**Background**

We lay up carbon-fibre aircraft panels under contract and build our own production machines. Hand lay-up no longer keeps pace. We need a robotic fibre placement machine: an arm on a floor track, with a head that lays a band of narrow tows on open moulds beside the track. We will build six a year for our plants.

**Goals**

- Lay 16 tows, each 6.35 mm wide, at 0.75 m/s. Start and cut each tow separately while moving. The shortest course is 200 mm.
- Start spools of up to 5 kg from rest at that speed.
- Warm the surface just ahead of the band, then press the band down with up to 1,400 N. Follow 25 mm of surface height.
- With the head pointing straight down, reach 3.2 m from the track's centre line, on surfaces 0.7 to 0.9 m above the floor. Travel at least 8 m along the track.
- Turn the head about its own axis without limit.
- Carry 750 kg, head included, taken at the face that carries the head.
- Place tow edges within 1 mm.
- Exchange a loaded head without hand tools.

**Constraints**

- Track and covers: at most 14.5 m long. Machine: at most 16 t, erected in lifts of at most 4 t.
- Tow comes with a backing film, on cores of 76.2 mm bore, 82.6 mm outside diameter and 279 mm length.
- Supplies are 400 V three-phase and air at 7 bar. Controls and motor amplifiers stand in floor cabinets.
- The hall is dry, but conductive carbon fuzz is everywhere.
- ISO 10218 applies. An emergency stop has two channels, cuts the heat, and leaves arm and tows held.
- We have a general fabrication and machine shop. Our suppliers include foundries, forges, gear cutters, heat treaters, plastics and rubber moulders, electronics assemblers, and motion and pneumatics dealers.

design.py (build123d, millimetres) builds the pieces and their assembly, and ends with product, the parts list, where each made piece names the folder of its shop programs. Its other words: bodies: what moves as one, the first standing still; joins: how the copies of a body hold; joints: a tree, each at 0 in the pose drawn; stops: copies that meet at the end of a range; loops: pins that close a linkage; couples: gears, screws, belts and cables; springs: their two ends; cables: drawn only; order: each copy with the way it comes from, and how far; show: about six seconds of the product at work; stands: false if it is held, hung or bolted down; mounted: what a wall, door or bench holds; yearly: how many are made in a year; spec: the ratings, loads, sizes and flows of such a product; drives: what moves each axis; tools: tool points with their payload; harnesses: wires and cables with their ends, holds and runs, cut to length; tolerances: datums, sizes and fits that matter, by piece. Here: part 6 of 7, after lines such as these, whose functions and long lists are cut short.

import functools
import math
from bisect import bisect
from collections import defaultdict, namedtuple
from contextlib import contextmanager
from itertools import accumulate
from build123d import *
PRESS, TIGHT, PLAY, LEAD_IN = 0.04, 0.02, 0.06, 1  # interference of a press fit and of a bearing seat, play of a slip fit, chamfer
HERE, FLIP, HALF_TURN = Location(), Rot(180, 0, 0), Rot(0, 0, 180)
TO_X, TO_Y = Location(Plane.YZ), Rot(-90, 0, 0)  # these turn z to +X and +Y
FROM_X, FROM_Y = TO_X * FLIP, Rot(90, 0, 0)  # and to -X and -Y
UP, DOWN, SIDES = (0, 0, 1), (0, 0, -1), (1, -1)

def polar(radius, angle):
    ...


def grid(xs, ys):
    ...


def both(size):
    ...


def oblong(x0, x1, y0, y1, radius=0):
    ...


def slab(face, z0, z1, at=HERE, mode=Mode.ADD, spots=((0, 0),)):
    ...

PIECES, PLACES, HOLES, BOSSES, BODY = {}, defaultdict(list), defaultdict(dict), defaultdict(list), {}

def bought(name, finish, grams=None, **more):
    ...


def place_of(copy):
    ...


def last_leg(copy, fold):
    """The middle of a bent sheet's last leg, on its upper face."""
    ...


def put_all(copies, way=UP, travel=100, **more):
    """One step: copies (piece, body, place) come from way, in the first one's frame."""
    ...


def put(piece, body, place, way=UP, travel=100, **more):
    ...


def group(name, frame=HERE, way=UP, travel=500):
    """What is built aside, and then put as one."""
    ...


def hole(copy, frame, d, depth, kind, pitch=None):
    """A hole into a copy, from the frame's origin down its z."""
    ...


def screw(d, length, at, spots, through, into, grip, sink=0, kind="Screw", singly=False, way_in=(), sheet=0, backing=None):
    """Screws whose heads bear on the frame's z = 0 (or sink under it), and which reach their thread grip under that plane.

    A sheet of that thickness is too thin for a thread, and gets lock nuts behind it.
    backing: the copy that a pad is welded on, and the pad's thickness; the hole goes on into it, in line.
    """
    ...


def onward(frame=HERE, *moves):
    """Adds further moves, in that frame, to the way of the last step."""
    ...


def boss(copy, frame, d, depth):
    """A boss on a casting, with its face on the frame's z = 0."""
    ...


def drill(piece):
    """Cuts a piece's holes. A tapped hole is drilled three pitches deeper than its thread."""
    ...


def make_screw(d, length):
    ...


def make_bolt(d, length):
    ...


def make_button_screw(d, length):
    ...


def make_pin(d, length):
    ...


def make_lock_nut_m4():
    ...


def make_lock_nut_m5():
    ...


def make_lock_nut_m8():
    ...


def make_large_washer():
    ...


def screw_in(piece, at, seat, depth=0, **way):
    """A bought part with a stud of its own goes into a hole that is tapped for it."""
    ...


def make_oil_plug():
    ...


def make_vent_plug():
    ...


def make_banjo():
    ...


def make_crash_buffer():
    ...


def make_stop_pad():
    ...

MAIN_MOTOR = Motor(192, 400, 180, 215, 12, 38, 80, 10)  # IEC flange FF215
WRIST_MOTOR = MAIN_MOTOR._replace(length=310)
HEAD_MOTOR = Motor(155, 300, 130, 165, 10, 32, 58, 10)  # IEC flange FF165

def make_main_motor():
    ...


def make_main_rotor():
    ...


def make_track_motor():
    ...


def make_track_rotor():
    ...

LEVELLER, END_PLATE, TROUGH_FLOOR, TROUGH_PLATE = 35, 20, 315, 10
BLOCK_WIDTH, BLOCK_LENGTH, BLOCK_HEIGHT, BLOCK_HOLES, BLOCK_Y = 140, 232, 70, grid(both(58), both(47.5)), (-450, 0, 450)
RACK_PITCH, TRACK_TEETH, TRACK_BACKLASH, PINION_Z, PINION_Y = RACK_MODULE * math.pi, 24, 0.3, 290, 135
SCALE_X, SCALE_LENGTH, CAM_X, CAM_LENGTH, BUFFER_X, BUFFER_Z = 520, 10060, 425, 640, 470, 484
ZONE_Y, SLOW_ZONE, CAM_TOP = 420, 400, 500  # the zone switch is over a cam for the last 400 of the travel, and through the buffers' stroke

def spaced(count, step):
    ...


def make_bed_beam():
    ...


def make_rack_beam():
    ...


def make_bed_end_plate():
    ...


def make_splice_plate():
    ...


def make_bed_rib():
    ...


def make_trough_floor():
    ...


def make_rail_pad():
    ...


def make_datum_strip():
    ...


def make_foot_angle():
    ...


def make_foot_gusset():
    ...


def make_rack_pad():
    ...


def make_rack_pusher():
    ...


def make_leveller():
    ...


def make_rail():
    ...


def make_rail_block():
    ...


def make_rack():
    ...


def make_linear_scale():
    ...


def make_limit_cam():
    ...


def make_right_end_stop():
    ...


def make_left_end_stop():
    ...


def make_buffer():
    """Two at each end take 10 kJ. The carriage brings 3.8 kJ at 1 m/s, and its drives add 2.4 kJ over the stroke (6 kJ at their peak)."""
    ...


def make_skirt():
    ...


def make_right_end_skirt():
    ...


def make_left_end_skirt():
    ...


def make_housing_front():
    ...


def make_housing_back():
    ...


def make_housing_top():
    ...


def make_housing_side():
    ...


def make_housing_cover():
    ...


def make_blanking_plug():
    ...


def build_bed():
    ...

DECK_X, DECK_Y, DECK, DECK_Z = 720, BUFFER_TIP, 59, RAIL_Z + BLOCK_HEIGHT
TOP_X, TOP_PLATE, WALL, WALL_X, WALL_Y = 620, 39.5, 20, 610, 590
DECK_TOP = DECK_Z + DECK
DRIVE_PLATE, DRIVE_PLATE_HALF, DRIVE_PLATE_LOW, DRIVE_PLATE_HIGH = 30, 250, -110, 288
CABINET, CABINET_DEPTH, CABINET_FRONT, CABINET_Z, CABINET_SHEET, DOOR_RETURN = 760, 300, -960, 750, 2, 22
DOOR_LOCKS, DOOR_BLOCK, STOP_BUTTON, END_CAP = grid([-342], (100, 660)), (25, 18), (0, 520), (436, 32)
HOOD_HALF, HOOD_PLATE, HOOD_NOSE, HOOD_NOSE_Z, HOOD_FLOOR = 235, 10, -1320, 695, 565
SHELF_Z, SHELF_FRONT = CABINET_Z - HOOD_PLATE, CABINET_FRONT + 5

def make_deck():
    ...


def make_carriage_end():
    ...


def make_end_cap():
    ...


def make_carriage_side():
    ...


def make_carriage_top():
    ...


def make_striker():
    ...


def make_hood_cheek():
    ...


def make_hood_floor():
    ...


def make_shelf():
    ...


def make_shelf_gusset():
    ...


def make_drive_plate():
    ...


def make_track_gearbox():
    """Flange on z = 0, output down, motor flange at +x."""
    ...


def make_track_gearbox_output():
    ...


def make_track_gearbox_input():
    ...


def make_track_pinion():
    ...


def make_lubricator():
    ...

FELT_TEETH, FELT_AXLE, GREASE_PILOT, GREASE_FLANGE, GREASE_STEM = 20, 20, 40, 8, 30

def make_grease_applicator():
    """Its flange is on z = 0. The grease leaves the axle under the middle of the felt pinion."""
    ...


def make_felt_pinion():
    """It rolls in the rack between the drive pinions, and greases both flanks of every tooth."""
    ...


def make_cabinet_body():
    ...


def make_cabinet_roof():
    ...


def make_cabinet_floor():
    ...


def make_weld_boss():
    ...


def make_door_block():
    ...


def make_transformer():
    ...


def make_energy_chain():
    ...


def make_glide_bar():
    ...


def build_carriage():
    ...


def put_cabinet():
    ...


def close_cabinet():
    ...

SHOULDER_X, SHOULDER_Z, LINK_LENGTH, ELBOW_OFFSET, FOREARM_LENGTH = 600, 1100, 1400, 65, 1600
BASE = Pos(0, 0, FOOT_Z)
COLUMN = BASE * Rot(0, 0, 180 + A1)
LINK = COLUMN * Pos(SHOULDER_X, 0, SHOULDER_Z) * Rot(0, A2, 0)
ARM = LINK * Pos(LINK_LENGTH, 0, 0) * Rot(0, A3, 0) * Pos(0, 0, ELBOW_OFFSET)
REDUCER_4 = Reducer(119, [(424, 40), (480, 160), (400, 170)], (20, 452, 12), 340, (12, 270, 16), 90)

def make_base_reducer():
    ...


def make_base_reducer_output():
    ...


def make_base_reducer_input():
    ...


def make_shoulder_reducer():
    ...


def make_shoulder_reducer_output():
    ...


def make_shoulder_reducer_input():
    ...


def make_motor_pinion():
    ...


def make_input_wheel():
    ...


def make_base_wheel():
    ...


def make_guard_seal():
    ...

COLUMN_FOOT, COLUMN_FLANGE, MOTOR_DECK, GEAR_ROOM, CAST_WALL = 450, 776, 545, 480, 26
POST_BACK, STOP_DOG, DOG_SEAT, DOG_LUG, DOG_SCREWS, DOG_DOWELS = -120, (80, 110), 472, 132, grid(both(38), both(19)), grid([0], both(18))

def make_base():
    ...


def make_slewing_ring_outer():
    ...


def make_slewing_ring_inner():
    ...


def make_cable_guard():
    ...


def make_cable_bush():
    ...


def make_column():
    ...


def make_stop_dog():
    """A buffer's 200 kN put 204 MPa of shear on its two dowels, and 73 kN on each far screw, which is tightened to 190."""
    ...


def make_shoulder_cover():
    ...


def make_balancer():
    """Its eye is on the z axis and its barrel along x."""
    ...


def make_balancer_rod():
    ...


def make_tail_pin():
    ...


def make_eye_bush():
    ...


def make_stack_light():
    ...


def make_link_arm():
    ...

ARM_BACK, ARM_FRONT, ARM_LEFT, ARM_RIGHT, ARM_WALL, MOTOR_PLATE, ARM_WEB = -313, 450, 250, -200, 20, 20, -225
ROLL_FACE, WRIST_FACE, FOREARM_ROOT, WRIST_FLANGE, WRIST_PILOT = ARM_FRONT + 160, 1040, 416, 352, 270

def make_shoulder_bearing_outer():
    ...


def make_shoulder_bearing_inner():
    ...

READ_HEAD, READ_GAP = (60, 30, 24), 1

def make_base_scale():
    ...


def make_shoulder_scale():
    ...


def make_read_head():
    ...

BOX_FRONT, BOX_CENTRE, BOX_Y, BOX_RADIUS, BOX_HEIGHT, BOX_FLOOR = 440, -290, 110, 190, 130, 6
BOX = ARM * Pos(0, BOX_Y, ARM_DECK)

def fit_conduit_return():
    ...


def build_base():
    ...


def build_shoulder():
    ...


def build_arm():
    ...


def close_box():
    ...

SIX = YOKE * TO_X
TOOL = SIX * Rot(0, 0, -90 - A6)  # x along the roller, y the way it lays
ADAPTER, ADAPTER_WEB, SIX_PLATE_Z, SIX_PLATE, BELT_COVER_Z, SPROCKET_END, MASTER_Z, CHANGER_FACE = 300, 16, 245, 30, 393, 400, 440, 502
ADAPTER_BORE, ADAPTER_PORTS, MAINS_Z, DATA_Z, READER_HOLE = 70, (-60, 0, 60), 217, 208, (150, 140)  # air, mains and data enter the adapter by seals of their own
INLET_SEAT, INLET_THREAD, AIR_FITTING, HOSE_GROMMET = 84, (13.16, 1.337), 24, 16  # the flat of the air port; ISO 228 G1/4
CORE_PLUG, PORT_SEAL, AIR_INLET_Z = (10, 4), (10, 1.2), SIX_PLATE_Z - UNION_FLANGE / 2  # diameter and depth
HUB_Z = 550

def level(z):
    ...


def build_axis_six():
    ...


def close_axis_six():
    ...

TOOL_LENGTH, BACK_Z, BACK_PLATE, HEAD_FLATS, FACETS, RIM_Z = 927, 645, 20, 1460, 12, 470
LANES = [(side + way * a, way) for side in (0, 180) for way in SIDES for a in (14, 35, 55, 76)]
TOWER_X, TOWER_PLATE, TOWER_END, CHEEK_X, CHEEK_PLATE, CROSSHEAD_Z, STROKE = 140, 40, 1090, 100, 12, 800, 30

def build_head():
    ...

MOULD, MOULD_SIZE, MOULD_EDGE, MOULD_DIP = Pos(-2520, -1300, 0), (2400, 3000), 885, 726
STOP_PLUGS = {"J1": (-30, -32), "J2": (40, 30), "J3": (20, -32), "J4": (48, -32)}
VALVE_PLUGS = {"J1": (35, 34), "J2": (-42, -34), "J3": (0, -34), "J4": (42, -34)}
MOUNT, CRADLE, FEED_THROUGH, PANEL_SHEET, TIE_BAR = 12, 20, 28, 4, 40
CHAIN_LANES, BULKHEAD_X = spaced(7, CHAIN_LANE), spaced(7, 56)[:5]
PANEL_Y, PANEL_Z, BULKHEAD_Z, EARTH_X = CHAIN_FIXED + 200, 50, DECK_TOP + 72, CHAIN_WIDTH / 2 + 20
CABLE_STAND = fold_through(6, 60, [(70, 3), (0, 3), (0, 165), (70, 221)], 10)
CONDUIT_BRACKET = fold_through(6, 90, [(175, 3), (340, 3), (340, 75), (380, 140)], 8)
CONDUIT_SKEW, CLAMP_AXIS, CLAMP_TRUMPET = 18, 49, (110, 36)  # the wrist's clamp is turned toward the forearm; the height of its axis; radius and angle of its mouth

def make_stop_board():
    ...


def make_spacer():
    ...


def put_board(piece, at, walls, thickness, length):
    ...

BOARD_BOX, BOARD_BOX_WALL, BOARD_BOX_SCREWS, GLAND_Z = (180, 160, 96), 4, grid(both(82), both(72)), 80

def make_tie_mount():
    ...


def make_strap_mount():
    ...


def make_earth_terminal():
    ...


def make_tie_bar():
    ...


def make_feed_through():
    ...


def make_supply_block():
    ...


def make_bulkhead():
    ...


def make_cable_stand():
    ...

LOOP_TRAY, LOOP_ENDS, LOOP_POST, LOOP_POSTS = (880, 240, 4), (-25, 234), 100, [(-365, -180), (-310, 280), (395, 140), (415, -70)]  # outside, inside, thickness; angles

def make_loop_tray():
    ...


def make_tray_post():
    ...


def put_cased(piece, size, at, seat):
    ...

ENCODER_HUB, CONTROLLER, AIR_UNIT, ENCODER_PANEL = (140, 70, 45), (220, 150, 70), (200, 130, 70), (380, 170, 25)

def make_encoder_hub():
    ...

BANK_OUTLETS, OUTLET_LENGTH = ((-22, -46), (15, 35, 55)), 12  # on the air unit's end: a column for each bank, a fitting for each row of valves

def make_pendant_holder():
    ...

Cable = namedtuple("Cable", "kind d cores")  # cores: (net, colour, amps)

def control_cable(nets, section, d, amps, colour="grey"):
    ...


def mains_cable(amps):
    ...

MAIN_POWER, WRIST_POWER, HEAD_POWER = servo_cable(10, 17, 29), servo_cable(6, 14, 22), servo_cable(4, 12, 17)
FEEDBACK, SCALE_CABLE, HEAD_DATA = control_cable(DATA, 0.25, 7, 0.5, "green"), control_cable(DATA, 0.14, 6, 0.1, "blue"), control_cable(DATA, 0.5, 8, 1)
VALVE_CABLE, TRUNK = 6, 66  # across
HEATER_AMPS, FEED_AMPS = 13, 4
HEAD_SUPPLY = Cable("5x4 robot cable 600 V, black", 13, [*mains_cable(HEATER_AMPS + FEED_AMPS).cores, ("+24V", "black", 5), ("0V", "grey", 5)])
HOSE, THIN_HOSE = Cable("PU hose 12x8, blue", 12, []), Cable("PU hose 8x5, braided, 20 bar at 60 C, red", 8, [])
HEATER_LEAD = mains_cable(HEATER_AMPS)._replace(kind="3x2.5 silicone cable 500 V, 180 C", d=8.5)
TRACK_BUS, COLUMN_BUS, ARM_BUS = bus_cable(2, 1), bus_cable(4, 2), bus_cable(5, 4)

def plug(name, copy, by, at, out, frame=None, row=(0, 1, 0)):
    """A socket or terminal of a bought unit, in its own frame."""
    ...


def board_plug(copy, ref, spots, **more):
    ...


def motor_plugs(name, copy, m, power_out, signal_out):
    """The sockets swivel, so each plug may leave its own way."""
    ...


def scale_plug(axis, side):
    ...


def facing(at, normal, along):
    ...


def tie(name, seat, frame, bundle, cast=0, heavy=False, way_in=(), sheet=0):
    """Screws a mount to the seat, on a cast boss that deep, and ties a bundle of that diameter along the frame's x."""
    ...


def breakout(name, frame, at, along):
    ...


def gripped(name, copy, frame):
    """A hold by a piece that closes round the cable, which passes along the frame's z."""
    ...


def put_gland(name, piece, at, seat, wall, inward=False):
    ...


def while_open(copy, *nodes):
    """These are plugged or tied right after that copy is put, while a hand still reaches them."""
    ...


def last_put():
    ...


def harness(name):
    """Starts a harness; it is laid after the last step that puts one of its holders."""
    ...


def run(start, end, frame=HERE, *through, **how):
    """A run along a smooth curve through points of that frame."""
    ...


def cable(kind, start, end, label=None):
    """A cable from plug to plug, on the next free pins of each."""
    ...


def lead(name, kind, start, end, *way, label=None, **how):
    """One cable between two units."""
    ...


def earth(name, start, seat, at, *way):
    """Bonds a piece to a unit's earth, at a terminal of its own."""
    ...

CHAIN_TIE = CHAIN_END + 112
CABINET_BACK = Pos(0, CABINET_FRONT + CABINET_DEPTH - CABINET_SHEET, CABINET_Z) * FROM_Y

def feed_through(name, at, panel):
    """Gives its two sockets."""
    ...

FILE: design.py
def wire_carriage():
    deck, trough, cabinet = "Deck-1", "Trough floor-2", "Cabinet body-1"
    on_deck = lambda x, y, angle: Pos(x, y, DECK_TOP) * Rot(0, 0, angle)
    panel = put("Supply block", "bed", Pos(0, PANEL_Y, TROUGH_FLOOR))
    screw(8, 12, Pos(0, PANEL_Y - 45, TROUGH_FLOOR + PANEL_SHEET), grid(both(EARTH_X), [0]), [panel], trough, PANEL_SHEET, way_in=(HERE, (0, 0, 150), (0, 900, 0)))
    earth("Bed earth", plug("supply", panel, "screw", (EARTH_X, 8, 30), (0, 1, 0), row=(1, 0, 0)), trough, Pos(EARTH_X, PANEL_Y + 190, TROUGH_FLOOR) * Rot(0, 0, -90))
    for k, s in enumerate(SIDES):
        inlet = plug("applicator", "Grease applicator-1", "fitting", (s * 9, 0, GREASE_STEM), UP)
        while_open("@drive plate", inlet)
        lead(f"Grease line {k + 1}", Cable("PA hose 6x4, yellow", 6, []), plug("lubricator", f"Lubricator-{k + 1}", "fitting", (62, 0, 0), DOWN), inlet, HERE, (815, s * 85, 480), (862, s * 16, 380), (845, s * 9, 312))
    wall = Pos(0, -WALL_Y, BULKHEAD_Z) * FROM_Y
    with group("bulkhead", wall, travel=410):
        plate = put("Bulkhead", "carriage", wall)
        sockets = [feed_through(f"bulkhead {k + 1}", wall * Pos(x, 0, PANEL_SHEET), plate) for k, x in enumerate(BULKHEAD_X)]
        while_open(last_put(), *sum(sockets, []))
    onward(HERE, (0, 0, 300))
    screw(6, 16, wall * Pos(0, 0, PANEL_SHEET), grid((-210, -90, 30), [70]), [plate], "Carriage end-1", PANEL_SHEET)
    with group("strain relief"):
        bar = put("Tie bar", "carriage", Pos(0, CHAIN_TIE, HOOD_FLOOR + HOOD_PLATE))
        chain_ends = [tie("chain end", bar, place_of(bar) * Pos(x, 0, TIE_BAR) * Rot(0, 0, 90), bundle, heavy=True) for x, bundle in zip(CHAIN_LANES, (35, 35, 35, 31, 28, 38, 9))]
        while_open(last_put(), *chain_ends)
    screw(8, 50, place_of(bar) * Pos(0, 0, TIE_BAR), grid(both(185), [0]), [bar], "Hood floor-1", TIE_BAR)

    def lane(k, name):
        """Starts a harness at the supply block, and leads it through the chain."""
        start = plug(f"supply {k + 1}", panel, "heavy-duty 18", (CHAIN_LANES[k], -FEED_THROUGH, PANEL_Z), (0, -1, 0))
        moving = chain_ends[k]
        moving.entry["along"] = start.entry["out"]
        harness(name)
        run(start, moving, chain=True, cover="sleeve", **{"in": "Energy chain-1"})
        return start, moving

    pair = lambda axis: [(MAIN_POWER, f"motor {axis}{n}") for n in "ab"]
    wrist, services = [(WRIST_POWER, "motor 4"), (WRIST_POWER, "motor 5"), (HEAD_POWER, "motor 6")], [(COLUMN_BUS, "column bus"), (ARM_BUS, "arm bus"), (HEAD_DATA, "head"), (HOSE, "air")]
    for k, (name, cables) in enumerate((*((f"Axis {axis} supply", pair(axis)) for axis in (1, 2, 3)), ("Wrist supply", wrist), ("Arm services", services))):
        start, moving = lane(k, name)
        run(moving, sockets[k][0], cover="sleeve")
        for kind, label in cables:
            cable(kind, start, sockets[k][0], label)

    hub = put_cased("Encoder hub", ENCODER_HUB, on_deck(345, -40, 90), deck)
    bus, channels = plug("hub bus", hub, "M17 6", (-50, 35, 24), (0, 1, 0)), plug("hub", hub, "M23 12", (0, 35, 24), (0, 1, 0))
    inlet, outlet = tie("inlet", deck, on_deck(125, -325, 80), 35), tie("outlet", deck, on_deck(283, -240, -10), 34)
    middle, over = tie("deck", deck, on_deck(295, 250, 90), 10), tie("drives", "Drive plate-1", Pos(DECK_X + DRIVE_PLATE / 2, 0, PINION_Z + DRIVE_PLATE_HIGH) * Rot(0, 0, 90), 25)
    far, near = (motor_plugs(f"track motor {n}", f"Track motor-{k + 1}", MAIN_MOTOR, (0, 1, 0), (0, 1, 0)) for k, n in enumerate("ab"))
    primary = plug("transformer", "Transformer-1", "M23 3", (-90, -800, 0), DOWN)
    start, moving = lane(5, "Track drives")
    run(moving, inlet, HERE, (140, -590, 635), cover="sleeve")
    run(inlet, outlet, HERE, (185, -238, 612))
    run(inlet, bus, HERE, (180, -150, 600))
    run(channels, outlet, HERE, (175, -90, 630), (200, -200, 640))
    run(inlet, middle, HERE, (130, -120, 640), (180, 110, 650))
    run(middle, primary, HERE, (150, 570, 620), (95, 740, 612))
    run(outlet, over, HERE, (460, -335, 620), (610, -398, 625), (730, -280, 630))
    for (power, signal), hold, through in ((far, over, [(800, 350, 640)]), (near, outlet, [(460, -335, 620), (600, -398, 630), (730, -425, 650)])):
        run(hold, power, HERE, *through, (power.at.X - 55, 0.92 * power.at.Y, 650))
        run(hold, signal, HERE, *through, (signal.at.X - 55, 0.92 * signal.at.Y, 630))
        cable(MAIN_POWER, start, power)
        cable(FEEDBACK, channels, signal)
    cable(mains_cable(10), start, primary)
    run(middle, contactors := plug("contactors", "Transformer-1", "M12 5", (-150, -800, 0), DOWN), HERE, (195, 570, 625), (155, 745, 640))
    cable(control_cable("K1_24V K2_24V 0V MIRROR_1 MIRROR_2", 0.75, 7, 0.5), start, contactors)
    start.entry["by"] = "heavy-duty 32"
    cable(TRACK_BUS, start, bus)

    earth("Carriage earth", plug("transformer", "Transformer-1", "screw", (0, -850, 0), DOWN), "Shelf-2", Pos(-170, 925, SHELF_Z) * FLIP, HERE, (-40, 885, 690))
    reader, zone = (put(piece, "carriage", Pos(x, y, DECK_Z) * FLIP, (0, 1, 0), 900) for piece, x, y in (("Scale reader", SCALE_X, 200), ("Zone switch", CAM_X, ZONE_Y)))
    for copy, aside in ((reader, 0), (zone, -200)):
        screw(6, 70, place_of(copy) * FLIP * Pos(0, 0, DECK), grid([0], both(28)), [deck], copy, DECK, way_in=(HERE, (-250, aside, 0), (0, 0, 400)))
    for spot in ((SCALE_X, 70), (CAM_X, ZONE_Y - 75)):
        hole(deck, Pos(*spot, DECK_TOP), 24, DECK, "through")
    lead("Track scale", SCALE_CABLE, plug("hub", hub, "M12 6", (50, 35, 24), (0, 1, 0)), plug("track scale", reader, "M12 6", (0, 50, 20), (0, 1, 0)), HERE, (225, 55, 605), (300, 105, 625), (465, 85, 640), (SCALE_X, 70, 590), (SCALE_X, 72, 525), cover="spiral")

    start, moving = lane(6, "Stop circuit")
    put_cabinet()
    stop = put_board("Stop board", CABINET_BACK * Pos(0, 420), [cabinet], CABINET_SHEET, 8)
    signals, button, zone_in, lamp = (board_plug(stop, ref, STOP_PLUGS) for ref in STOP_PLUGS)
    rising = tie("cabinet", cabinet, CABINET_BACK * Pos(-30, 200) * Rot(0, 0, 90), 9, sheet=CABINET_SHEET)
    run(moving, rising, HERE, (155, -920, 645), (105, -810, 685), (20, -715, 790))
    run(rising, signals, CABINET_BACK, (-30, 285, 55), (-30, 345, 95))
    cable(control_cable("+24V 0V STOP_A1 STOP_A2 STOP_B1 STOP_B2 RED AMBER GREEN ZONE", 0.34, 8, 0.5), start, signals, "")
    falling = tie("cabinet", cabinet, CABINET_BACK * Pos(20, 200) * Rot(0, 0, -90), 5, sheet=CABINET_SHEET)
    beside = tie("deck", deck, on_deck(310, 160, 70), 7)
    while_open(last_put(), beside)
    harness("Zone switch")
    run(zone_in, falling, CABINET_BACK, (20, 365, 90), (20, 310, 60))
    run(falling, beside, HERE, (75, -715, 775), (165, -680, 690), (195, -575, 655), (280, -470, 620), (385, -300, 650), (320, 0, 655), cover="spiral")
    run(beside, switch := plug("zone", zone, "lead", (0, 35, 30), (0, 1, 0)), HERE, (CAM_X - 20, ZONE_Y - 115, 615), (CAM_X, ZONE_Y - 77, 570), (CAM_X, ZONE_Y - 72, 515), cover="spiral")
    cable(control_cable("+24V_F 0V ZONE", 0.34, 5, 0.1), zone_in, switch, "")
    lead("Stop button", control_cable("STOP_A1 STOP_A2 STOP_B1 STOP_B2", 0.34, 6, 0.1), button, plug("button", "Stop button-1", "screw", (*STOP_BUTTON, -50), DOWN, Pos(0, CABINET_FRONT, CABINET_Z) * FROM_Y), CABINET_BACK, (130, 450, 130), (80, 520, 170), label="")
    at = Pos(CABINET / 2, -830, 1365) * TO_X
    screw(4, 16, at * Pos(0, 0, 6), grid([0], both(41)), [put("Pendant holder", "carriage", at)], cabinet, 6, sheet=CABINET_SHEET)
    onward(HERE, (-70, 0, 0), (0, -400, 0))
    holds = tie("deck", deck, on_deck(-300, 100, -90), HEAD_SUPPLY.d), tie("cabinet", cabinet, CABINET_BACK * Pos(60, 200) * Rot(0, 0, -90), 6, sheet=CABINET_SHEET)
    while_open(last_put(), *holds)
    put_all([("Tray post", "carriage", Pos(*spot, DECK_TOP)) for spot in LOOP_POSTS], travel=350)
    top = Pos(0, 0, LOOP_POST + LOOP_TRAY[2])
    with group("loop tray"):
        tray = put("Loop tray", "carriage", Pos(0, 0, DECK_TOP + LOOP_POST))
        loop = tie("carriage", tray, top * on_deck(-215, -240, 138), TRUNK, sheet=LOOP_TRAY[2])
    screw(8, 120, top * Pos(0, 0, DECK_TOP), LOOP_POSTS, [tray], deck, top.position.Z)
    while_open(last_put(), loop)
    return [inner for _, inner in sockets], lamp, (loop, *holds)


@bought("read head of the linear scale, 24 V 2 W", "#22465c plastic", 220, material="aluminium")
def make_scale_reader():
    with BuildPart() as part:
        slab(oblong(-14, 14, -50, 50, 3), 0, BLOCK_HEIGHT - 37)
        drill("Scale reader")
    return part.part


@bought("inductive proximity switch 24 V 0.1 A, 15 mm range", "#d8a010 plastic", 160, material="PA6")
def make_zone_switch():
    with BuildPart() as part:  # slows the track over the cams
        slab(oblong(-12, 12, -35, 35, 3), 0, 40)
        drill("Zone switch")
    return part.part


# ---------------------------------------------------------------- Wiring of the arm

STAND = COLUMN * Pos(165, -85, MOTOR_DECK - 10) * FROM_Y


def fit_column():
    """What goes into the column while it is open."""
    with group("cable stand", STAND, (0, 1, 0), 900):
        stand = put("Cable stand", "column", STAND)
        trunk = tie("column", stand, last_leg(stand, CABLE_STAND) * Rot(0, 0, -14), TRUNK, sheet=CABLE_STAND.thickness)
    screw(8, 20, STAND * TO_Y * Pos(0, 0, CABLE_STAND.thickness), grid([50], (-15, -45)), [stand], "Column-1", CABLE_STAND.thickness, way_in=(COLUMN, (70, 0, 0), (0, 0, 900)))
    side = tie("cheek", "Column-1", COLUMN * facing((170, 352, 670), (0, -1, 0), (-1, 0, -0.1)), 34, 20, way_in=(COLUMN, (90, -60, 0), (0, -150, 0), (0, 0, 900)))
    post = tie("post", "Column-1", COLUMN * facing((SHOULDER_X + POST_BACK, 75, 635), (-1, 0, 0), (0, 1, 0)), 34, way_in=(COLUMN, (-40, 0, 0), (0, 0, 900)))
    while_open(last_put(), post)
    return trunk, post, side, put_cased("Encoder hub", ENCODER_HUB, COLUMN * Pos(190, 60, MOTOR_DECK - 10) * Rot(0, 0, 90), "Column-1")

def wire_arm(sockets, lamp, carriage_holds, trunk, post, side, hub, root, rear, entries):
    column, link, housing, plate = "Column-1", "Link arm-1", "Arm housing-1", "Belt plate-1"
    carriage, deck, cabinet = carriage_holds
    outside = tie("window", column, COLUMN * facing((220, 391, 866), (0, 1, 0), (1, 0, 0.1)), 34, 15)
    tip = tie("link tip", link, LINK * facing((1040, -478, 0), (0, -1, 0), (1, 0, 0)) * Rot(0, -10, 0), 48, 28)
    face = [tie(f"link face {k + 1}", link, LINK * facing(*spot), 14, 14) for k, spot in enumerate((((915, -262, 25), (0.2, 0.98, 0), (-1, 0.2, -0.4)), ((690, -180, -9), (0.52, 0.85, 0), (-1, 0.5, -0.15))))]
    front = tie("arm front", housing, ARM * facing((415, -222, 125), (0, -0.88, 0.47), (-0.45, 0.42, 0.79)), 48, 30)
    flank = tie("arm flank", housing, ARM * facing((345, 211, 121), (0.09, 0.88, 0.46), (-1, 0, 0)), 14, 14)
    store = tie("box", "Box floor-1", BOX * Pos(185, -55, BOX_FLOOR) * HALF_TURN, 62, sheet=BOX_FLOOR)
    onward(BOX, (0, -500, 0))
    collar = fit_conduit_return()
    at = ARM * Pos(35, ARM_LEFT, 185) * TO_Y
    for spot in (lugs := grid(both(130), [70])):
        boss(housing, at * Pos(*spot), 30, 42)
    screw(8, 40, at * Pos(0, 0, ENCODER_PANEL[2]), lugs, [panel := put("Encoder panel", "arm", at)], housing, ENCODER_PANEL[2])
    ports = [plug(f"port {k + 1}", panel, "M17 6" if k == 3 else "M12 6", (x, -58, ENCODER_PANEL[2]), UP) for k, x in enumerate(spaced(9, 40))]
    boss(housing, at := ARM * facing((-9, 218, -270), (0.08, 0.89, -0.45), (1, 0, 0)), 56, 18)
    screw_in("Drain plug", at, housing, 30)
    foot = level(SIX_PLATE_Z) * FLIP
    bracket = put("Conduit bracket", "yoke", foot * Pos(0, CONDUIT_BRACKET.length / 2) * FROM_Y, (1, 0, 0), 200)
    screw(8, 20, foot * Pos(0, 0, CONDUIT_BRACKET.thickness), grid([222], both(30)), [bracket], plate, CONDUIT_BRACKET.thickness)
    clamp = put("Conduit clamp", "yoke", at := last_leg(bracket, CONDUIT_BRACKET) * Rot(0, 0, 180 + CONDUIT_SKEW), (0, 1, 0), 300)
    screw(8, 20, at * FLIP * Pos(0, 0, CONDUIT_BRACKET.thickness), grid([0], both(22)), [bracket], clamp, CONDUIT_BRACKET.thickness)
    yoke = gripped("yoke", clamp, at * Pos(0, 0, CLAMP_AXIS) * TO_X)
    behind = tie("belt plate", plate, SIX * facing((-60, 205, SIX_PLATE_Z), DOWN, (-1, 0, 0)), 25)
    hole(column, COLUMN * facing((-452, 110, 540), (-0.5, 0.3, -0.8), (1, 0, 0)), 24, 110, "through")

    ways = {"1a": (DOWN, (0, 1, 0)), "1b": ((-1, 0, 0), (-1, 0, 0)), "2a": (DOWN, (0, 1, 0)), "2b": (DOWN, (0, 1, 0)), "3a": ((1, 0, 0), (0, 1, 0)), "3b": (DOWN, (0, 1, 0))}
    motors = {n: motor_plugs("motor " + n, f"Main motor-{k + 1}", MAIN_MOTOR, *ways[n]) for k, n in enumerate(ways)}
    motors |= {n: motor_plugs("motor " + n, f"Wrist motor-{k + 1}", WRIST_MOTOR, (-1, 0, 0), (-1, 0, 0)) for k, n in enumerate("45")}
    motors["6"] = motor_plugs("motor 6", "Head motor-1", HEAD_MOTOR, DOWN, (0, 1, 0))
    power, signal = ({n: plugs[k] for n, plugs in motors.items()} for k in (0, 1))
    bus, channels = plug("hub bus", hub, "M17 6", (-50, 0, ENCODER_HUB[2]), UP), plug("hub", hub, "heavy-duty 42", (20, 0, ENCODER_HUB[2]), UP, row=(1, 0, 0))
    secondary, light = plug("transformer", "Transformer-1", "M23 5", (90, -800, 0), DOWN), plug("light", "Stack light-1", "M12 4", (13, 0, 30), (1, 0, 0))
    air, mains, data = (plug(name, copy, by, (r, 0, z), (1, 0, 0), SIX * Rot(0, 0, angle)) for angle, (name, copy, by, r, z) in zip(ADAPTER_PORTS, (("air", "Air fitting-1", "fitting", INLET_SEAT + AIR_FITTING, AIR_INLET_Z), ("head mains", "Power ring stator-1", "screw", 68, MAINS_Z), ("head", "Signal ring stator-1", "solder", 24, 203))))

    harness("Arm cable set")
    for socket in sockets:
        run(socket, carriage, HERE, (0.55 * socket.at.X - 58, -375, 706), cover="ties")
    run(secondary, deck, HERE, (-95, 740, 612), (-150, 570, 620))
    run(deck, carriage, HERE, (-230, -120, 605), (-70, -190, 615), (20, -280, 680), (-40, -345, 735), (-140, -310, 738))
    run(lamp, cabinet, CABINET_BACK, (50, 365, 90), (55, 310, 60))
    run(cabinet, carriage, HERE, (90, -720, 780), (125, -680, 690), (130, -570, 675), (60, -430, 700), (-110, -330, 734))
    # The trunk makes one turn round axis 1 on its tray before it rises through the guard. That coil, 2.1 m long, opens and closes as the column turns,
    # and takes three quarters of the angle in bending; the upright stretch twists by 60 degrees a metre, of the 106 that a motor cable bears
    loop = [(*polar(radius, angle), z) for radius, angle, z in ((325, 180, -156), (325, 135, -161), (325, 85, -161), (318, 35, -158), (298, -15, -136), (250, -65, -82), (175, -110, -10), (92, -140, 68), (27, -155, 160))]
    run(carriage, trunk, BASE, *loop, (0, 0, 270), (-2, 0, 500), (-12, 2, 630), (-89, 9, 715), cover="sleeve")
    run(trunk, power["1a"], COLUMN, (330, -95, 785), (385, 20, 680), (310, 160, 605), (175, 200, 610))
    run(trunk, power["1b"], COLUMN, (315, -180, 825), (300, -290, 830), (200, -305, 822))
    run(trunk, bus, COLUMN, (285, -90, 800), (270, -10, 760), (200, 10, 690))
    run(trunk, post, COLUMN, (335, -100, 765), (420, -20, 670))
    run(post, side, COLUMN, (405, 220, 645), (290, 300, 670))
    run(side, outside, COLUMN, (30, 314, 675), (-45, 312, 760), (-10, 375, 850), (90, 422, 862))
    run(outside, power["2a"], COLUMN, (450, 475, 885), (610, 485, 925), (695, 535, 962))
    run(outside, power["2b"], COLUMN, (400, 470, 900), (500, 530, 938))
    run(outside, signal["2a"], COLUMN, (400, 520, 860), (560, 700, 830), (680, 770, 845))
    run(outside, signal["2b"], COLUMN, (360, 520, 850), (470, 670, 805), (545, 760, 820))
    run(side, light, COLUMN, (-60, 300, 660), (-220, 150, 760), (-390, 115, 950), (-450, 75, 1040), (-540, 105, 1105))
    run(channels, signal["1a"], COLUMN, (215, 110, 740), (255, 150, 830), (240, 175, 875))
    run(channels, signal["1b"], COLUMN, (165, 40, 740), (135, -90, 860), (175, -220, 890), (150, -295, 887))
    run(channels, outside, COLUMN, (170, 150, 720), (110, 310, 790), (80, 385, 865), (130, 425, 868))
    run(channels, scale_1 := scale_plug(1, -1), COLUMN, (175, 160, 700), (120, 300, 620), (-100, 295, 590), (-280, 130, 620), (-380, 75, 630), (-420, 91, 591), (-452, 110, 540), (-460, 115, 480), cover="blue spiral")
    run(channels, scale_2 := scale_plug(2, -1), COLUMN, (260, 120, 720), (420, 170, 760), (445, 180, 810))
    run(trunk, root, COLUMN, (420, -170, 945), (650, -205, 1145), cover="blue sleeve")
    run(scale_3 := scale_plug(3, -1), face[0], LINK, (1125, -248, 215), (1060, -246, 225), (1005, -250, 120), cover="blue conduit 10")
    run(*face, LINK, (770, -215, 2), cover="blue conduit 10")
    run(face[1], root, LINK, (560, -45, -30), (490, 10, -10), (420, -30, 10), (340, -140, 30), (360, -225, 20), cover="blue conduit 10")
    run(root, tip, LINK, (640, -315, 0), (800, -440, 0), (920, -500, 0), cover="blue sleeve")
    run(tip, front, ARM, (-10, -600, -200), (210, -650, -110), (430, -560, -80), (500, -390, 10), cover="blue sleeve")
    run(front, rear, ARM, (300, -195, 245), (50, -170, 250), (-170, -140, 250), cover="ties")
    run(front, store, ARM, (375, -185, 285), (350, -35, 348), cover="blue sleeve")
    run(rear, power["3a"], ARM, (-250, 200, 240), (-200, 390, 170), (-90, 510, 85))
    run(rear, power["3b"], ARM, (-252, 160, 240), (-225, 265, 160), (-180, 315, 50))
    run(rear, power["4"], ARM, (-300, 130, 245), (-405, 160, 235), (-495, 90, 205))
    run(rear, power["5"], ARM, (-280, 200, 230), (-370, 310, 175), (-470, 300, 122))
    for port, x in zip(ports[3:5], (-5, 35)):
        run(rear, port, ARM, (-235, 220, 225), (-150, 310, 150), (x - 25, 355, 160), (x, 360, 215))
    for port, x in zip(ports[6:8], (115, 155)):
        run(port, store, ARM, (x + 50, 360, 235), (360, 290, 240), (480, 150, 275), (480, 70, 330), (350, 55, 350))
    run(store, collar, ARM, (-130, -20, 350), (-285, -15, 352), (-345, 100, 355), (-280, 205, 359), cover="blue conduit 44")
    run(collar, yoke, ARM, (0, 220, 361), (250, 220, 361), (480, 220, 360), (700, 235, 298), (990, 315, 148), (1320, 425, 25), (1535, 420, -35), cover="blue conduit 44")
    for entry, end, through in zip(entries, (air, mains, data), ([(280, 20, 180), (250, -70, 212), (195, -180, 228), (120, -192, 235)], [(262, 35, 185), (215, 6, 213)], [(275, 60, 190), (215, 175, 205), (130, 200, 208)])):
        run(yoke, entry, SIX, *through)
        run(entry, end)
    run(yoke, fork := breakout("reader", SIX, (268, 100, 203), (-0.35, 0.92, 0.17)), SIX, (288, 28, 172))
    run(fork, scale_6 := scale_plug(6, 1), SIX, (225, 150, 214), (172, 146, 222), (*READER_HOLE, 270), (135, 152, 345), cover="blue spiral")
    run(fork, behind, SIX, (200, 212, 210), (70, 230, 212))
    run(behind, power["6"], SIX, (-250, 185, 200), (-380, 120, 110))
    run(behind, signal["6"], SIX, (-250, 200, 190), (-380, 220, 50), (-400, 220, -100))
    while_open(hub, trunk, side, bus, channels)
    for end in (scale_2, air, mains, data):
        while_open(end.entry["on"], end)
    for n, socket in zip(motors, (0, 0, 1, 1, 2, 2, 3, 3, 3)):
        cable(HEAD_POWER if n == "6" else WRIST_POWER if socket == 3 else MAIN_POWER, sockets[socket], power[n])
    for kind, end, label in ((COLUMN_BUS, bus, "column bus"), (ARM_BUS, ports[3], "arm bus"), (HEAD_DATA, data, None), (HOSE, air, None)):
        cable(kind, sockets[4], end, label)
    for n in ("1a", "1b", "2a", "2b"):
        cable(FEEDBACK, channels, signal[n])
    for start, end in ((channels, scale_1), (channels, scale_2), (ports[4], scale_3), (ports[7], scale_6)):
        cable(SCALE_CABLE, start, end)
    cable(FEEDBACK, ports[6], signal["6"])
    cable(HEAD_SUPPLY, secondary, mains)
    cable(control_cable("+24V_F LAMP_R LAMP_A LAMP_G", 0.34, 6, 0.2), lamp, light, "")

    lead("Encoder 4", FEEDBACK, ports[0], signal["4"], ARM, (-170, 360, 235), (-330, 290, 225), (-510, 160, 205))
    lead("Encoder 5", FEEDBACK, ports[1], signal["5"], ARM, (-140, 380, 225), (-350, 345, 175), (-530, 290, 120))
    lead("Encoder 3b", FEEDBACK, ports[2], signal["3b"], ARM, (-90, 440, 215), (-185, 565, 150))
    lead("Encoder 3a", FEEDBACK, ports[5], signal["3a"], ARM, (95, 420, 215), (140, 555, 175))
    harness("Scale 4")
    run(scale_4 := scale_plug(4, 1), flank, ARM, (600, 150, 222), (500, 208, 165), cover="blue conduit 10")
    run(flank, ports[8], ARM, (265, 270, 135), (215, 350, 170), (197, 360, 222), cover="blue conduit 10")
    cable(SCALE_CABLE, ports[8], scale_4)
    spots = (("Wrist housing-1", (1290, 180, 14), (-0.26, 0.97, 0), (-1, -0.27, -0.3)), ("Forearm-1", (985, 150, 90), (0.1, 0.86, 0.5), (-1, 0.1, 0)))
    holds = [tie(f"forearm {k + 1}", seat, ARM * facing(*spot), 14, 12) for k, (seat, *spot) in enumerate(spots)]
    drum = tie("drum", "Roll reducer-1", ARM * Rot(-54, 0, 0) * Pos(ROLL_FACE - 70, 0, (REDUCER_4.case[1][0] - PLAY) / 2) * HALF_TURN, 14, heavy=True)
    harness("Scale 5")  # crosses axis 4 in a free loop, which winds half a turn round the forearm each way
    run(scale_5 := plug("scale 5", "Read head-5", "M12 6", (0, READ_HEAD[1] / 2, READ_HEAD[2] / 2), (0, 1, 0)), holds[0], ARM, (1428, 145, 207), (1405, 200, 175), (1385, 215, 80), cover="blue conduit 10")
    run(holds[0], holds[1], ARM, (1170, 175, 0), (1070, 185, 80), cover="blue conduit 10")
    run(holds[1], drum, ARM, (910, 200, 70), (890, 250, -60), (850, 250, -190), (770, 255, -205), (705, 275, -80), (680, 275, 70), (625, 232, 150), cover="blue conduit 10")
    run(drum, port := plug("port 10", panel, "M12 6", (ENCODER_PANEL[0] / 2, 0, ENCODER_PANEL[2] / 2), (1, 0, 0)), cover="blue conduit 10")
    cable(SCALE_CABLE, port, scale_5)


# ---------------------------------------------------------------- Wiring of the head

BACK = TOOL * Pos(0, 0, BACK_Z) * FLIP  # the back plate's face under the lid
BOARD_BOX_X = -330


def wire_head(plate):
    controller, air = put_cased("Head controller", CONTROLLER, BACK * Pos(0, 330), plate), put_cased("Air unit", AIR_UNIT, BACK * Pos(0, -330), plate)
    port = lambda name, by, s, y, z=42: plug(name, controller, by, (s * CONTROLLER[0] / 2, y, z), (s, 0, 0))
    outlet = lambda name, s, y, by="fitting": plug(name, air, by, (s * AIR_UNIT[0] / 2, y, 42), (s, 0, 0), row=UP)
    module = lambda by, s, y: plug("changer", "Changer tool-1", by, (s * 182, y, (CHANGER_FACE + HUB_Z) / 2), (s, 0, 0))
    lead("Head mains", HEAD_SUPPLY, module("M23 5", 1, 25), port("head mains", "M23 5", 1, -20), BACK, (330, 70, 120), (300, 250, 80))
    lead("Head data", HEAD_DATA, module("M12 6", 1, -25), port("head", "M12 6", 1, -55), BACK, (280, 90, 110), (250, 230, 65))
    lead("Head air", HOSE, module("fitting", -1, 25), outlet("air", -1, 50), BACK, (-243, -85, 122), (-192, -230, 92))
    lead("Regulators", HEAD_DATA, port("controller", "M12 6", 1, 60, 20), outlet("regulators", 1, -45, "M12 6"), BACK, (340, 290, 20), (440, 0, 20), (340, -290, 20))

    def down(name, s, y, bundle):
        """A tie on the tower and one on the slide, with slack for the stroke between them, which passes between two tows."""
        tower, cheek = ("Tower plate-1", "Drive cheek-1") if s > 0 else ("Tower plate-2", "Valve cheek-1")
        upper = tie("tower", tower, TOOL * facing((s * (TOWER_X + TOWER_PLATE), math.copysign(60, y), 750), (s, 0, 0), (0, y, 40 if y > 0 else 70)), bundle, heavy=True, way_in=(TOOL, (s * 65, 0, 0), (0, 0, 750)))
        lower = tie("slide", cheek, TOOL * facing((s * (CHEEK_X + CHEEK_PLATE), y, 995), (s, 0, 0), (0, -210 if name == "Feed servo" else -y, 350)), bundle, way_in=(TOOL, (s * 120, 0, 0), (0, 0, 500)))
        harness(name)
        run(upper, lower, TOOL, *([(s * 195, 160, 805), (s * 174, 178, 885)] if y > 0 else [(s * 208, -130, 865)]), cover="red sleeve" if s < 0 else "sleeve")
        return upper, lower

    for name, y, start, end, through in (
        ("Heater", 140, port("controller", "M23 3", 1, 15), plug("heater", "Heater-1", "lead", (60, 55, 16), (0, 1, 0)), [(118, 200, 1230), (75, 215, 1345)]),
        ("Feed servo", -90, port("controller", "M23 9", 1, 52, 52), plug("feed", "Feed servo-1", "M23 9", (-200, -35, 45), (0, -1, 0)), []),
    ):
        upper, lower = down(name, 1, y, 10 if y > 0 else 18)
        run(start, upper, BACK, (330, 290, 60), (320, 110, 70), (260, y / 10, -10))
        run(lower, end, TOOL, *through)
        cable(HEATER_LEAD if y > 0 else mains_cable(FEED_AMPS), start, end)
    cable(HEAD_DATA, start, end)
    for name, y, z in (("Compaction down", 40, 20), ("Compaction up", 10, 85)):
        lead(name, THIN_HOSE, outlet("regulator", 1, y), plug("cylinder", "Compaction cylinder-1", "fitting", (0, 42, z), (0, 1, 0)), BACK, (240, -210, 50), (255 - y, -65, 25), (250 - y, -65, -45), (210, -130, -35 - z / 2), (140, -150, -20 - z), (40, -125, -20 - z))
    inward = lambda by, x: plug("controller", controller, by, (x, -CONTROLLER[1] / 2, 20), (0, -1, 0), row=(1, 0, 0))
    lead("Overtravel", control_cable("+24V 0V OVER", 0.25, 4, 0.1), inward("M8 3", 90), plug("switch", "Compaction cylinder-1", "M8 3", (0, -42, 30), (0, -1, 0)), BACK, (150, 165, 25), (222, 70, 22), (220, 55, -35), (200, 125, -42), (130, 140, -45), (30, 120, -50), label="")
    earth("Head earth", inward("screw", -80), plate, BACK * Pos(40, 175) * HALF_TURN)
    for k, (s, y) in enumerate(((-1, 140), (1, -90))):
        at, (_, wide, high) = BACK * Pos(BOARD_BOX_X, s * 190) * Rot(0, 0, 90 - 90 * s), BOARD_BOX
        box = put("Board box", "head", at)
        valve_board = put_board("Valve board", at * Pos(0, 0, BOARD_BOX_WALL), [plate, box], BACK_PLATE + BOARD_BOX_WALL, 30)
        glands = {ref: put_gland(f"gland {ref}", "Small gland", at * Pos(x, math.copysign(wide / 2, side), GLAND_Z) * (TO_Y if side > 0 else FROM_Y), box, BOARD_BOX_WALL, side > 0) for ref, (x, side) in VALVE_PLUGS.items()}
        plugs = {ref: board_plug(valve_board, ref, VALVE_PLUGS, fitted_in_place=True) for ref in VALVE_PLUGS}
        arcs = {ref: (x, 1.25 * side, GLAND_Z - 8) for ref, (x, side) in VALVE_PLUGS.items()}
        through = [(-340, 385, 45), (-465, 290, 50), (-485, 0, 50), (-485, -270, 70), (-430, -360, 80), (-374, -335, 80)] if s < 0 else [(-235, 368, 68), (-287, 338, 80)]
        harness(f"Valve board {k + 1}")
        run(start := port("controller", "M12 6", -1, 55 - 35 * k), glands["J1"], BACK, *through)
        run(glands["J1"], plugs["J1"], at, arcs["J1"])
        cable(control_cable("+24V 0V DATA CLOCK LATCH ENABLE", 0.25, VALVE_CABLE, 1), start, plugs["J1"], "")
        upper, lower = down(f"Tow bank {k + 1}", -1, y, 25)
        for row, (ref, x, z) in enumerate(zip(("J2", "J3", "J4"), spaced(3, 42 * s), BANK_OUTLETS[1])):
            bank = f"Valve bank-{3 * k + row + 1}"
            coils, inlet = (plug(f"{name} {row + 1}", bank, by, (s * 80, offset, 25), (s, 0, 0)) for name, by, offset in (("valves", "M12 12", 9), ("inlet", "fitting", -10)))
            supply = plug(f"air {row + 1}", air, "fitting", (-AIR_UNIT[0] / 2 - OUTLET_LENGTH, BANK_OUTLETS[0][k], z), (-1, 0, 0))
            run(supply, upper, BACK, (-190 - 20 * k, -295, z + 5), (-203 - 24 * k, -120, 40 + z / 2), (-240 - 20 * k, -18, -10))
            run(plugs[ref], glands[ref], at, arcs[ref])
            run(glands[ref], upper, BACK, (BOARD_BOX_X + 0.8 * x + 15, s * 48, 62), (x / 2 - 285, s * 28, 5))
            for end, reach, offset in ((coils, 165, 50), (inlet, 140, 40)):
                run(lower, end, place_of(bank), (s * reach, offset, 25))
            cable(control_cable("+24V_F " + " ".join(f"OUT{8 * row + n}" for n in range(1, 9)), 0.14, VALVE_CABLE, 0.35, "red"), plugs[ref], coils, "")
            cable(THIN_HOSE, supply, inlet)
        screw(4, 16, at * Pos(0, 0, high + BOARD_BOX_WALL), BOARD_BOX_SCREWS, [put("Board box lid", "head", at * Pos(0, 0, high))], box, BOARD_BOX_WALL)

    brakes = sorted(range(len(LANES)), key=lambda k: (LANES[k][0] + 100) % 360)
    for name, kind, by, x, start, through in (
        ("Brake air", Cable("PU hose 6x4", 6, []), "fitting", 10, outlet("regulator", 1, -15), [(330, -270, 45), (425, 0, 45), (380, 380, 70), (220, 590, 60)]),
        ("Spool bus", control_cable("+24V 0V A B", 0.34, 5, 1.7), "M8 4", -10, plug("controller", controller, "M8 4", (60, CONTROLLER[1] / 2, 42), (0, 1, 0)), [(120, 600, 65)]),
    ):
        for n, k in enumerate(brakes):
            brake = f"Spool brake-{k + 1}"
            hole(plate, place_of(brake), 50, BACK_PLATE, "through")
            end, onward_plug = (plug(word, brake, by, (x, y, 0), DOWN) for word, y in (("in", -10), ("out", 10)))
            if n:
                a, b = ((BACK.inverse() * Pos(node.at)).position for node in (start, end))
                through = [tuple(a + (b - a) * t + Vector(0, 0, 50)) for t in (0.2, 0.8)]
            lead(f"{name} {n + 1}", kind, start, end, BACK, *through, label="spools")
            start = onward_plug


# ---------------------------------------------------------------- The whole machine

build_bed()
build_carriage()
carriage_wiring = wire_carriage()
build_base()
column_wiring = fit_column()
link_hold = build_shoulder()
arm_hold = build_arm()
adapter_entries = build_axis_six()
wire_arm(*carriage_wiring, *column_wiring, link_hold, arm_hold, adapter_entries)
close_cabinet()
close_box()
close_axis_six()
build_head()
put("Mould", "bed", MOULD, (0, -1, 0), 3000)


if __name__ == "__main__":
    assembly = Compound(children=[
        *[place * make_leveller() for place in PLACES["Leveller"]],  # Leveller
        *[place * make_rack_beam() for place in PLACES["Rack beam"]],  # Rack beam
        *[place * make_bed_beam() for place in PLACES["Bed beam"]],  # Bed beam
        *[place * make_bed_rib() for place in PLACES["Bed rib"]],  # Bed rib
        *[place * make_trough_floor() for place in PLACES["Trough floor"]],  # Trough floor
        *[place * make_splice_plate() for place in PLACES["Splice plate"]],  # Splice plate
        *[place * make_rail_pad() for place in PLACES["Rail pad"]],  # Rail pad
        *[place * make_datum_strip() for place in PLACES["Datum strip"]],  # Datum strip
        *[place * make_foot_angle() for place in PLACES["Foot angle"]],  # Foot angle
        *[place * make_foot_gusset() for place in PLACES["Foot gusset"]],  # Foot gusset
        *[place * make_bed_end_plate() for place in PLACES["Bed end plate"]],  # Bed end plate
        *[place * make_rack_pad() for place in PLACES["Rack pad"]],  # Rack pad
        *[place * make_bolt(20, 40) for place in PLACES["Bolt M20x40"]],  # Bolt M20x40
        *[place * make_screw(20, 40) for place in PLACES["Screw M20x40"]],  # Screw M20x40
        *[place * make_pin(20, 40) for place in PLACES["Pin 20x40"]],  # Pin 20x40
        *[place * make_rail() for place in PLACES["Rail"]],  # Rail
        *[place * make_screw(14, 45) for place in PLACES["Screw M14x45"]],  # Screw M14x45
        *[place * make_rail_block() for place in PLACES["Rail block"]],  # Rail block
        *[place * make_rack() for place in PLACES["Rack"]],  # Rack
        *[place * make_screw(12, 65) for place in PLACES["Screw M12x65"]],  # Screw M12x65
        *[place * make_rack_pusher() for place in PLACES["Rack pusher"]],  # Rack pusher
        *[place * make_screw(12, 35) for place in PLACES["Screw M12x35"]],  # Screw M12x35
        *[place * make_pin(12, 80) for place in PLACES["Pin 12x80"]],  # Pin 12x80
        *[place * make_linear_scale() for place in PLACES["Linear scale"]],  # Linear scale
        *[place * make_screw(6, 40) for place in PLACES["Screw M6x40"]],  # Screw M6x40
        *[place * make_limit_cam() for place in PLACES["Limit cam"]],  # Limit cam
        *[place * make_screw(8, 30) for place in PLACES["Screw M8x30"]],  # Screw M8x30
        *[place * make_right_end_stop() for place in PLACES["Right end stop"]],  # Right end stop
        *[place * make_screw(14, 70) for place in PLACES["Screw M14x70"]],  # Screw M14x70
        *[place * make_pin(20, 90) for place in PLACES["Pin 20x90"]],  # Pin 20x90
        *[place * make_left_end_stop() for place in PLACES["Left end stop"]],  # Left end stop
        *[place * make_housing_back() for place in PLACES["Housing back"]],  # Housing back
        *[place * make_housing_side() for place in PLACES["Housing side"]],  # Housing side
        *[place * make_housing_front() for place in PLACES["Housing front"]],  # Housing front
        *[place * make_housing_top() for place in PLACES["Housing top"]],  # Housing top
        *[place * make_screw(16, 25) for place in PLACES["Screw M16x25"]],  # Screw M16x25
        *[place * make_blanking_plug() for place in PLACES["Blanking plug"]],  # Blanking plug
        *[place * make_housing_cover() for place in PLACES["Housing cover"]],  # Housing cover
        *[place * make_button_screw(8, 12) for place in PLACES["Button screw M8x12"]],  # Button screw M8x12
        *[place * make_right_end_skirt() for place in PLACES["Right end skirt"]],  # Right end skirt
        *[place * make_button_screw(6, 12) for place in PLACES["Button screw M6x12"]],  # Button screw M6x12
        *[place * make_skirt() for place in PLACES["Skirt"]],  # Skirt
        *[place * make_left_end_skirt() for place in PLACES["Left end skirt"]],  # Left end skirt
        *[place * make_deck() for place in PLACES["Deck"]],  # Deck
        *[place * make_striker() for place in PLACES["Striker"]],  # Striker
        *[place * make_carriage_end() for place in PLACES["Carriage end"]],  # Carriage end
        *[place * make_carriage_side() for place in PLACES["Carriage side"]],  # Carriage side
        *[place * make_carriage_top() for place in PLACES["Carriage top"]],  # Carriage top
        *[place * make_hood_cheek() for place in PLACES["Hood cheek"]],  # Hood cheek
        *[place * make_shelf_gusset() for place in PLACES["Shelf gusset"]],  # Shelf gusset
        *[place * make_hood_floor() for place in PLACES["Hood floor"]],  # Hood floor
        *[place * make_shelf() for place in PLACES["Shelf"]],  # Shelf
        *[place * make_screw(14, 80) for place in PLACES["Screw M14x80"]],  # Screw M14x80
        *[place * make_buffer() for place in PLACES["Buffer"]],  # Buffer
        *[place * make_end_cap() for place in PLACES["End cap"]],  # End cap
        *[place * make_drive_plate() for place in PLACES["Drive plate"]],  # Drive plate
        *[place * make_grease_applicator() for place in PLACES["Grease applicator"]],  # Grease applicator
        *[place * make_screw(6, 20) for place in PLACES["Screw M6x20"]],  # Screw M6x20
        *[place * make_felt_pinion() for place in PLACES["Felt pinion"]],  # Felt pinion
        *[place * make_large_washer() for place in PLACES["Large washer"]],  # Large washer
        *[place * make_button_screw(10, 16) for place in PLACES["Button screw M10x16"]],  # Button screw M10x16
        *[place * make_screw(16, 60) for place in PLACES["Screw M16x60"]],  # Screw M16x60
        *[place * make_pin(20, 60) for place in PLACES["Pin 20x60"]],  # Pin 20x60
        *[place * make_track_gearbox() for place in PLACES["Track gearbox"]],  # Track gearbox
        *[place * make_track_gearbox_output() for place in PLACES["Track gearbox output"]],  # Track gearbox output
        *[place * make_track_gearbox_input() for place in PLACES["Track gearbox input"]],  # Track gearbox input
        *[place * make_track_pinion() for place in PLACES["Track pinion"]],  # Track pinion
        *[place * make_screw(12, 45) for place in PLACES["Screw M12x45"]],  # Screw M12x45
        *[place * make_track_motor() for place in PLACES["Track motor"]],  # Track motor
        *[place * make_track_rotor() for place in PLACES["Track rotor"]],  # Track rotor
        *[place * make_transformer() for place in PLACES["Transformer"]],  # Transformer
        *[place * make_screw(10, 20) for place in PLACES["Screw M10x20"]],  # Screw M10x20
        *[place * make_energy_chain() for place in PLACES["Energy chain"]],  # Energy chain
        *[place * make_screw(8, 16) for place in PLACES["Screw M8x16"]],  # Screw M8x16
        *[place * make_glide_bar() for place in PLACES["Glide bar"]],  # Glide bar
        *[place * make_screw(8, 12) for place in PLACES["Screw M8x12"]],  # Screw M8x12
        *[place * make_lubricator() for place in PLACES["Lubricator"]],  # Lubricator
        *[place * make_supply_block() for place in PLACES["Supply block"]],  # Supply block
        *[place * make_earth_terminal() for place in PLACES["Earth terminal"]],  # Earth terminal
        *[place * make_screw(6, 12) for place in PLACES["Screw M6x12"]],  # Screw M6x12
        *[place * make_bulkhead() for place in PLACES["Bulkhead"]],  # Bulkhead
        *[place * make_feed_through() for place in PLACES["Feed through"]],  # Feed through
        *[place * make_screw(4, 10) for place in PLACES["Screw M4x10"]],  # Screw M4x10
        *[place * make_screw(6, 16) for place in PLACES["Screw M6x16"]],  # Screw M6x16
        *[place * make_tie_bar() for place in PLACES["Tie bar"]],  # Tie bar
        *[place * make_strap_mount() for place in PLACES["Strap mount"]],  # Strap mount
        *[place * make_screw(8, 20) for place in PLACES["Screw M8x20"]],  # Screw M8x20
        *[place * make_screw(8, 50) for place in PLACES["Screw M8x50"]],  # Screw M8x50
        *[place * make_encoder_hub() for place in PLACES["Encoder hub"]],  # Encoder hub
        *[place * make_tie_mount() for place in PLACES["Tie mount"]],  # Tie mount
        *[place * make_screw(5, 12) for place in PLACES["Screw M5x12"]],  # Screw M5x12
        *[place * make_scale_reader() for place in PLACES["Scale reader"]],  # Scale reader
        *[place * make_zone_switch() for place in PLACES["Zone switch"]],  # Zone switch
        *[place * make_screw(6, 70) for place in PLACES["Screw M6x70"]],  # Screw M6x70
        *[place * make_cabinet_floor() for place in PLACES["Cabinet floor"]],  # Cabinet floor
        *[place * make_cabinet_body() for place in PLACES["Cabinet body"]],  # Cabinet body
        *[place * make_weld_boss() for place in PLACES["Weld boss"]],  # Weld boss
        *[place * make_door_block() for place in PLACES["Door block"]],  # Door block
        *[place * make_cabinet_roof() for place in PLACES["Cabinet roof"]],  # Cabinet roof
        *[place * make_screw(10, 16) for place in PLACES["Screw M10x16"]],  # Screw M10x16
        *[place * make_spacer() for place in PLACES["Spacer"]],  # Spacer
        *[place * make_stop_board() for place in PLACES["Stop board"]],  # Stop board
        *[place * make_screw(4, 8) for place in PLACES["Screw M4x8"]],  # Screw M4x8
        *[place * make_screw(5, 16) for place in PLACES["Screw M5x16"]],  # Screw M5x16
        *[place * make_lock_nut_m5() for place in PLACES["Lock nut m5"]],  # Lock nut m5
        *[place * make_pendant_holder() for place in PLACES["Pendant holder"]],  # Pendant holder
        *[place * make_screw(4, 16) for place in PLACES["Screw M4x16"]],  # Screw M4x16
        *[place * make_lock_nut_m4() for place in PLACES["Lock nut m4"]],  # Lock nut m4
        *[place * make_tray_post() for place in PLACES["Tray post"]],  # Tray post
        *[place * make_loop_tray() for place in PLACES["Loop tray"]],  # Loop tray
        *[place * make_lock_nut_m8() for place in PLACES["Lock nut m8"]],  # Lock nut m8
        *[place * make_screw(8, 120) for place in PLACES["Screw M8x120"]],  # Screw M8x120
        *[place * make_base() for place in PLACES["Base"]],  # Base
        *[place * make_crash_buffer() for place in PLACES["Crash buffer"]],  # Crash buffer
        *[place * make_slewing_ring_inner() for place in PLACES["Slewing ring inner"]],  # Slewing ring inner
        *[place * make_slewing_ring_outer() for place in PLACES["Slewing ring outer"]],  # Slewing ring outer
        *[place * make_screw(20, 80) for place in PLACES["Screw M20x80"]],  # Screw M20x80
        *[place * make_base_scale() for place in PLACES["Base scale"]],  # Base scale
        *[place * make_column() for place in PLACES["Column"]],  # Column
        *[place * make_guard_seal() for place in PLACES["Guard seal"]],  # Guard seal
        *[place * make_vent_plug() for place in PLACES["Vent plug"]],  # Vent plug
        *[place * make_pin(25, 60) for place in PLACES["Pin 25x60"]],  # Pin 25x60
        *[place * make_stop_dog() for place in PLACES["Stop dog"]],  # Stop dog
        *[place * make_screw(20, 150) for place in PLACES["Screw M20x150"]],  # Screw M20x150
        *[place * make_stop_pad() for place in PLACES["Stop pad"]],  # Stop pad

        *[place * make_base_reducer() for place in PLACES["Base reducer"]],  # Base reducer
        *[place * make_base_reducer_output() for place in PLACES["Base reducer output"]],  # Base reducer output
        *[place * make_base_reducer_input() for place in PLACES["Base reducer input"]],  # Base reducer input
        *[place * make_base_wheel() for place in PLACES["Base wheel"]],  # Base wheel
        *[place * make_screw(8, 40) for place in PLACES["Screw M8x40"]],  # Screw M8x40
        *[place * make_screw(20, 70) for place in PLACES["Screw M20x70"]],  # Screw M20x70
        *[place * make_read_head() for place in PLACES["Read head"]],  # Read head
        *[place * make_screw(5, 30) for place in PLACES["Screw M5x30"]],  # Screw M5x30
        *[place * make_screw(20, 60) for place in PLACES["Screw M20x60"]],  # Screw M20x60
        *[place * make_cable_guard() for place in PLACES["Cable guard"]],  # Cable guard
        *[place * make_cable_bush() for place in PLACES["Cable bush"]],  # Cable bush
        *[place * make_banjo() for place in PLACES["Banjo"]],  # Banjo
        *[place * make_oil_plug() for place in PLACES["Oil plug"]],  # Oil plug
        *[place * make_bolt(24, 80) for place in PLACES["Bolt M24x80"]],  # Bolt M24x80
        *[place * make_pin(20, 80) for place in PLACES["Pin 20x80"]],  # Pin 20x80
        *[place * make_main_motor() for place in PLACES["Main motor"]],  # Main motor
        *[place * make_main_rotor() for place in PLACES["Main rotor"]],  # Main rotor
        *[place * make_motor_pinion() for place in PLACES["Motor pinion"]],  # Motor pinion
        *[place * make_stack_light() for place in PLACES["Stack light"]],  # Stack light
        *[place * make_cable_stand() for place in PLACES["Cable stand"]],  # Cable stand
        *[place * make_link_arm() for place in PLACES["Link arm"]],  # Link arm
        *[place * make_shoulder_scale() for place in PLACES["Shoulder scale"]],  # Shoulder scale
        *[place * make_shoulder_bearing_outer() for place in PLACES["Shoulder bearing outer"]],  # Shoulder bearing outer
        *[place * make_shoulder_bearing_inner() for place in PLACES["Shoulder bearing inner"]],  # Shoulder bearing inner
        *[place * make_shoulder_reducer() for place in PLACES["Shoulder reducer"]],  # Shoulder reducer
        *[place * make_shoulder_reducer_output() for place in PLACES["Shoulder reducer output"]],  # Shoulder reducer output
        *[place * make_shoulder_reducer_input() for place in PLACES["Shoulder reducer input"]],  # Shoulder reducer input
        *[place * make_screw(20, 200) for place in PLACES["Screw M20x200"]],  # Screw M20x200
        *[place * make_input_wheel() for place in PLACES["Input wheel"]],  # Input wheel
        *[place * make_pin(12, 24) for place in PLACES["Pin 12x24"]],  # Pin 12x24
        *[place * make_shoulder_cover() for place in PLACES["Shoulder cover"]],  # Shoulder cover
        *[place * make_screw(20, 170) for place in PLACES["Screw M20x170"]],  # Screw M20x170
        *[place * make_balancer() for place in PLACES["Balancer"]],  # Balancer
        *[place * make_balancer_rod() for place in PLACES["Balancer rod"]],  # Balancer rod
        *[place * make_eye_bush() for place in PLACES["Eye bush"]],  # Eye bush
        *[place * make_tail_pin() for place in PLACES["Tail pin"]],  # Tail pin
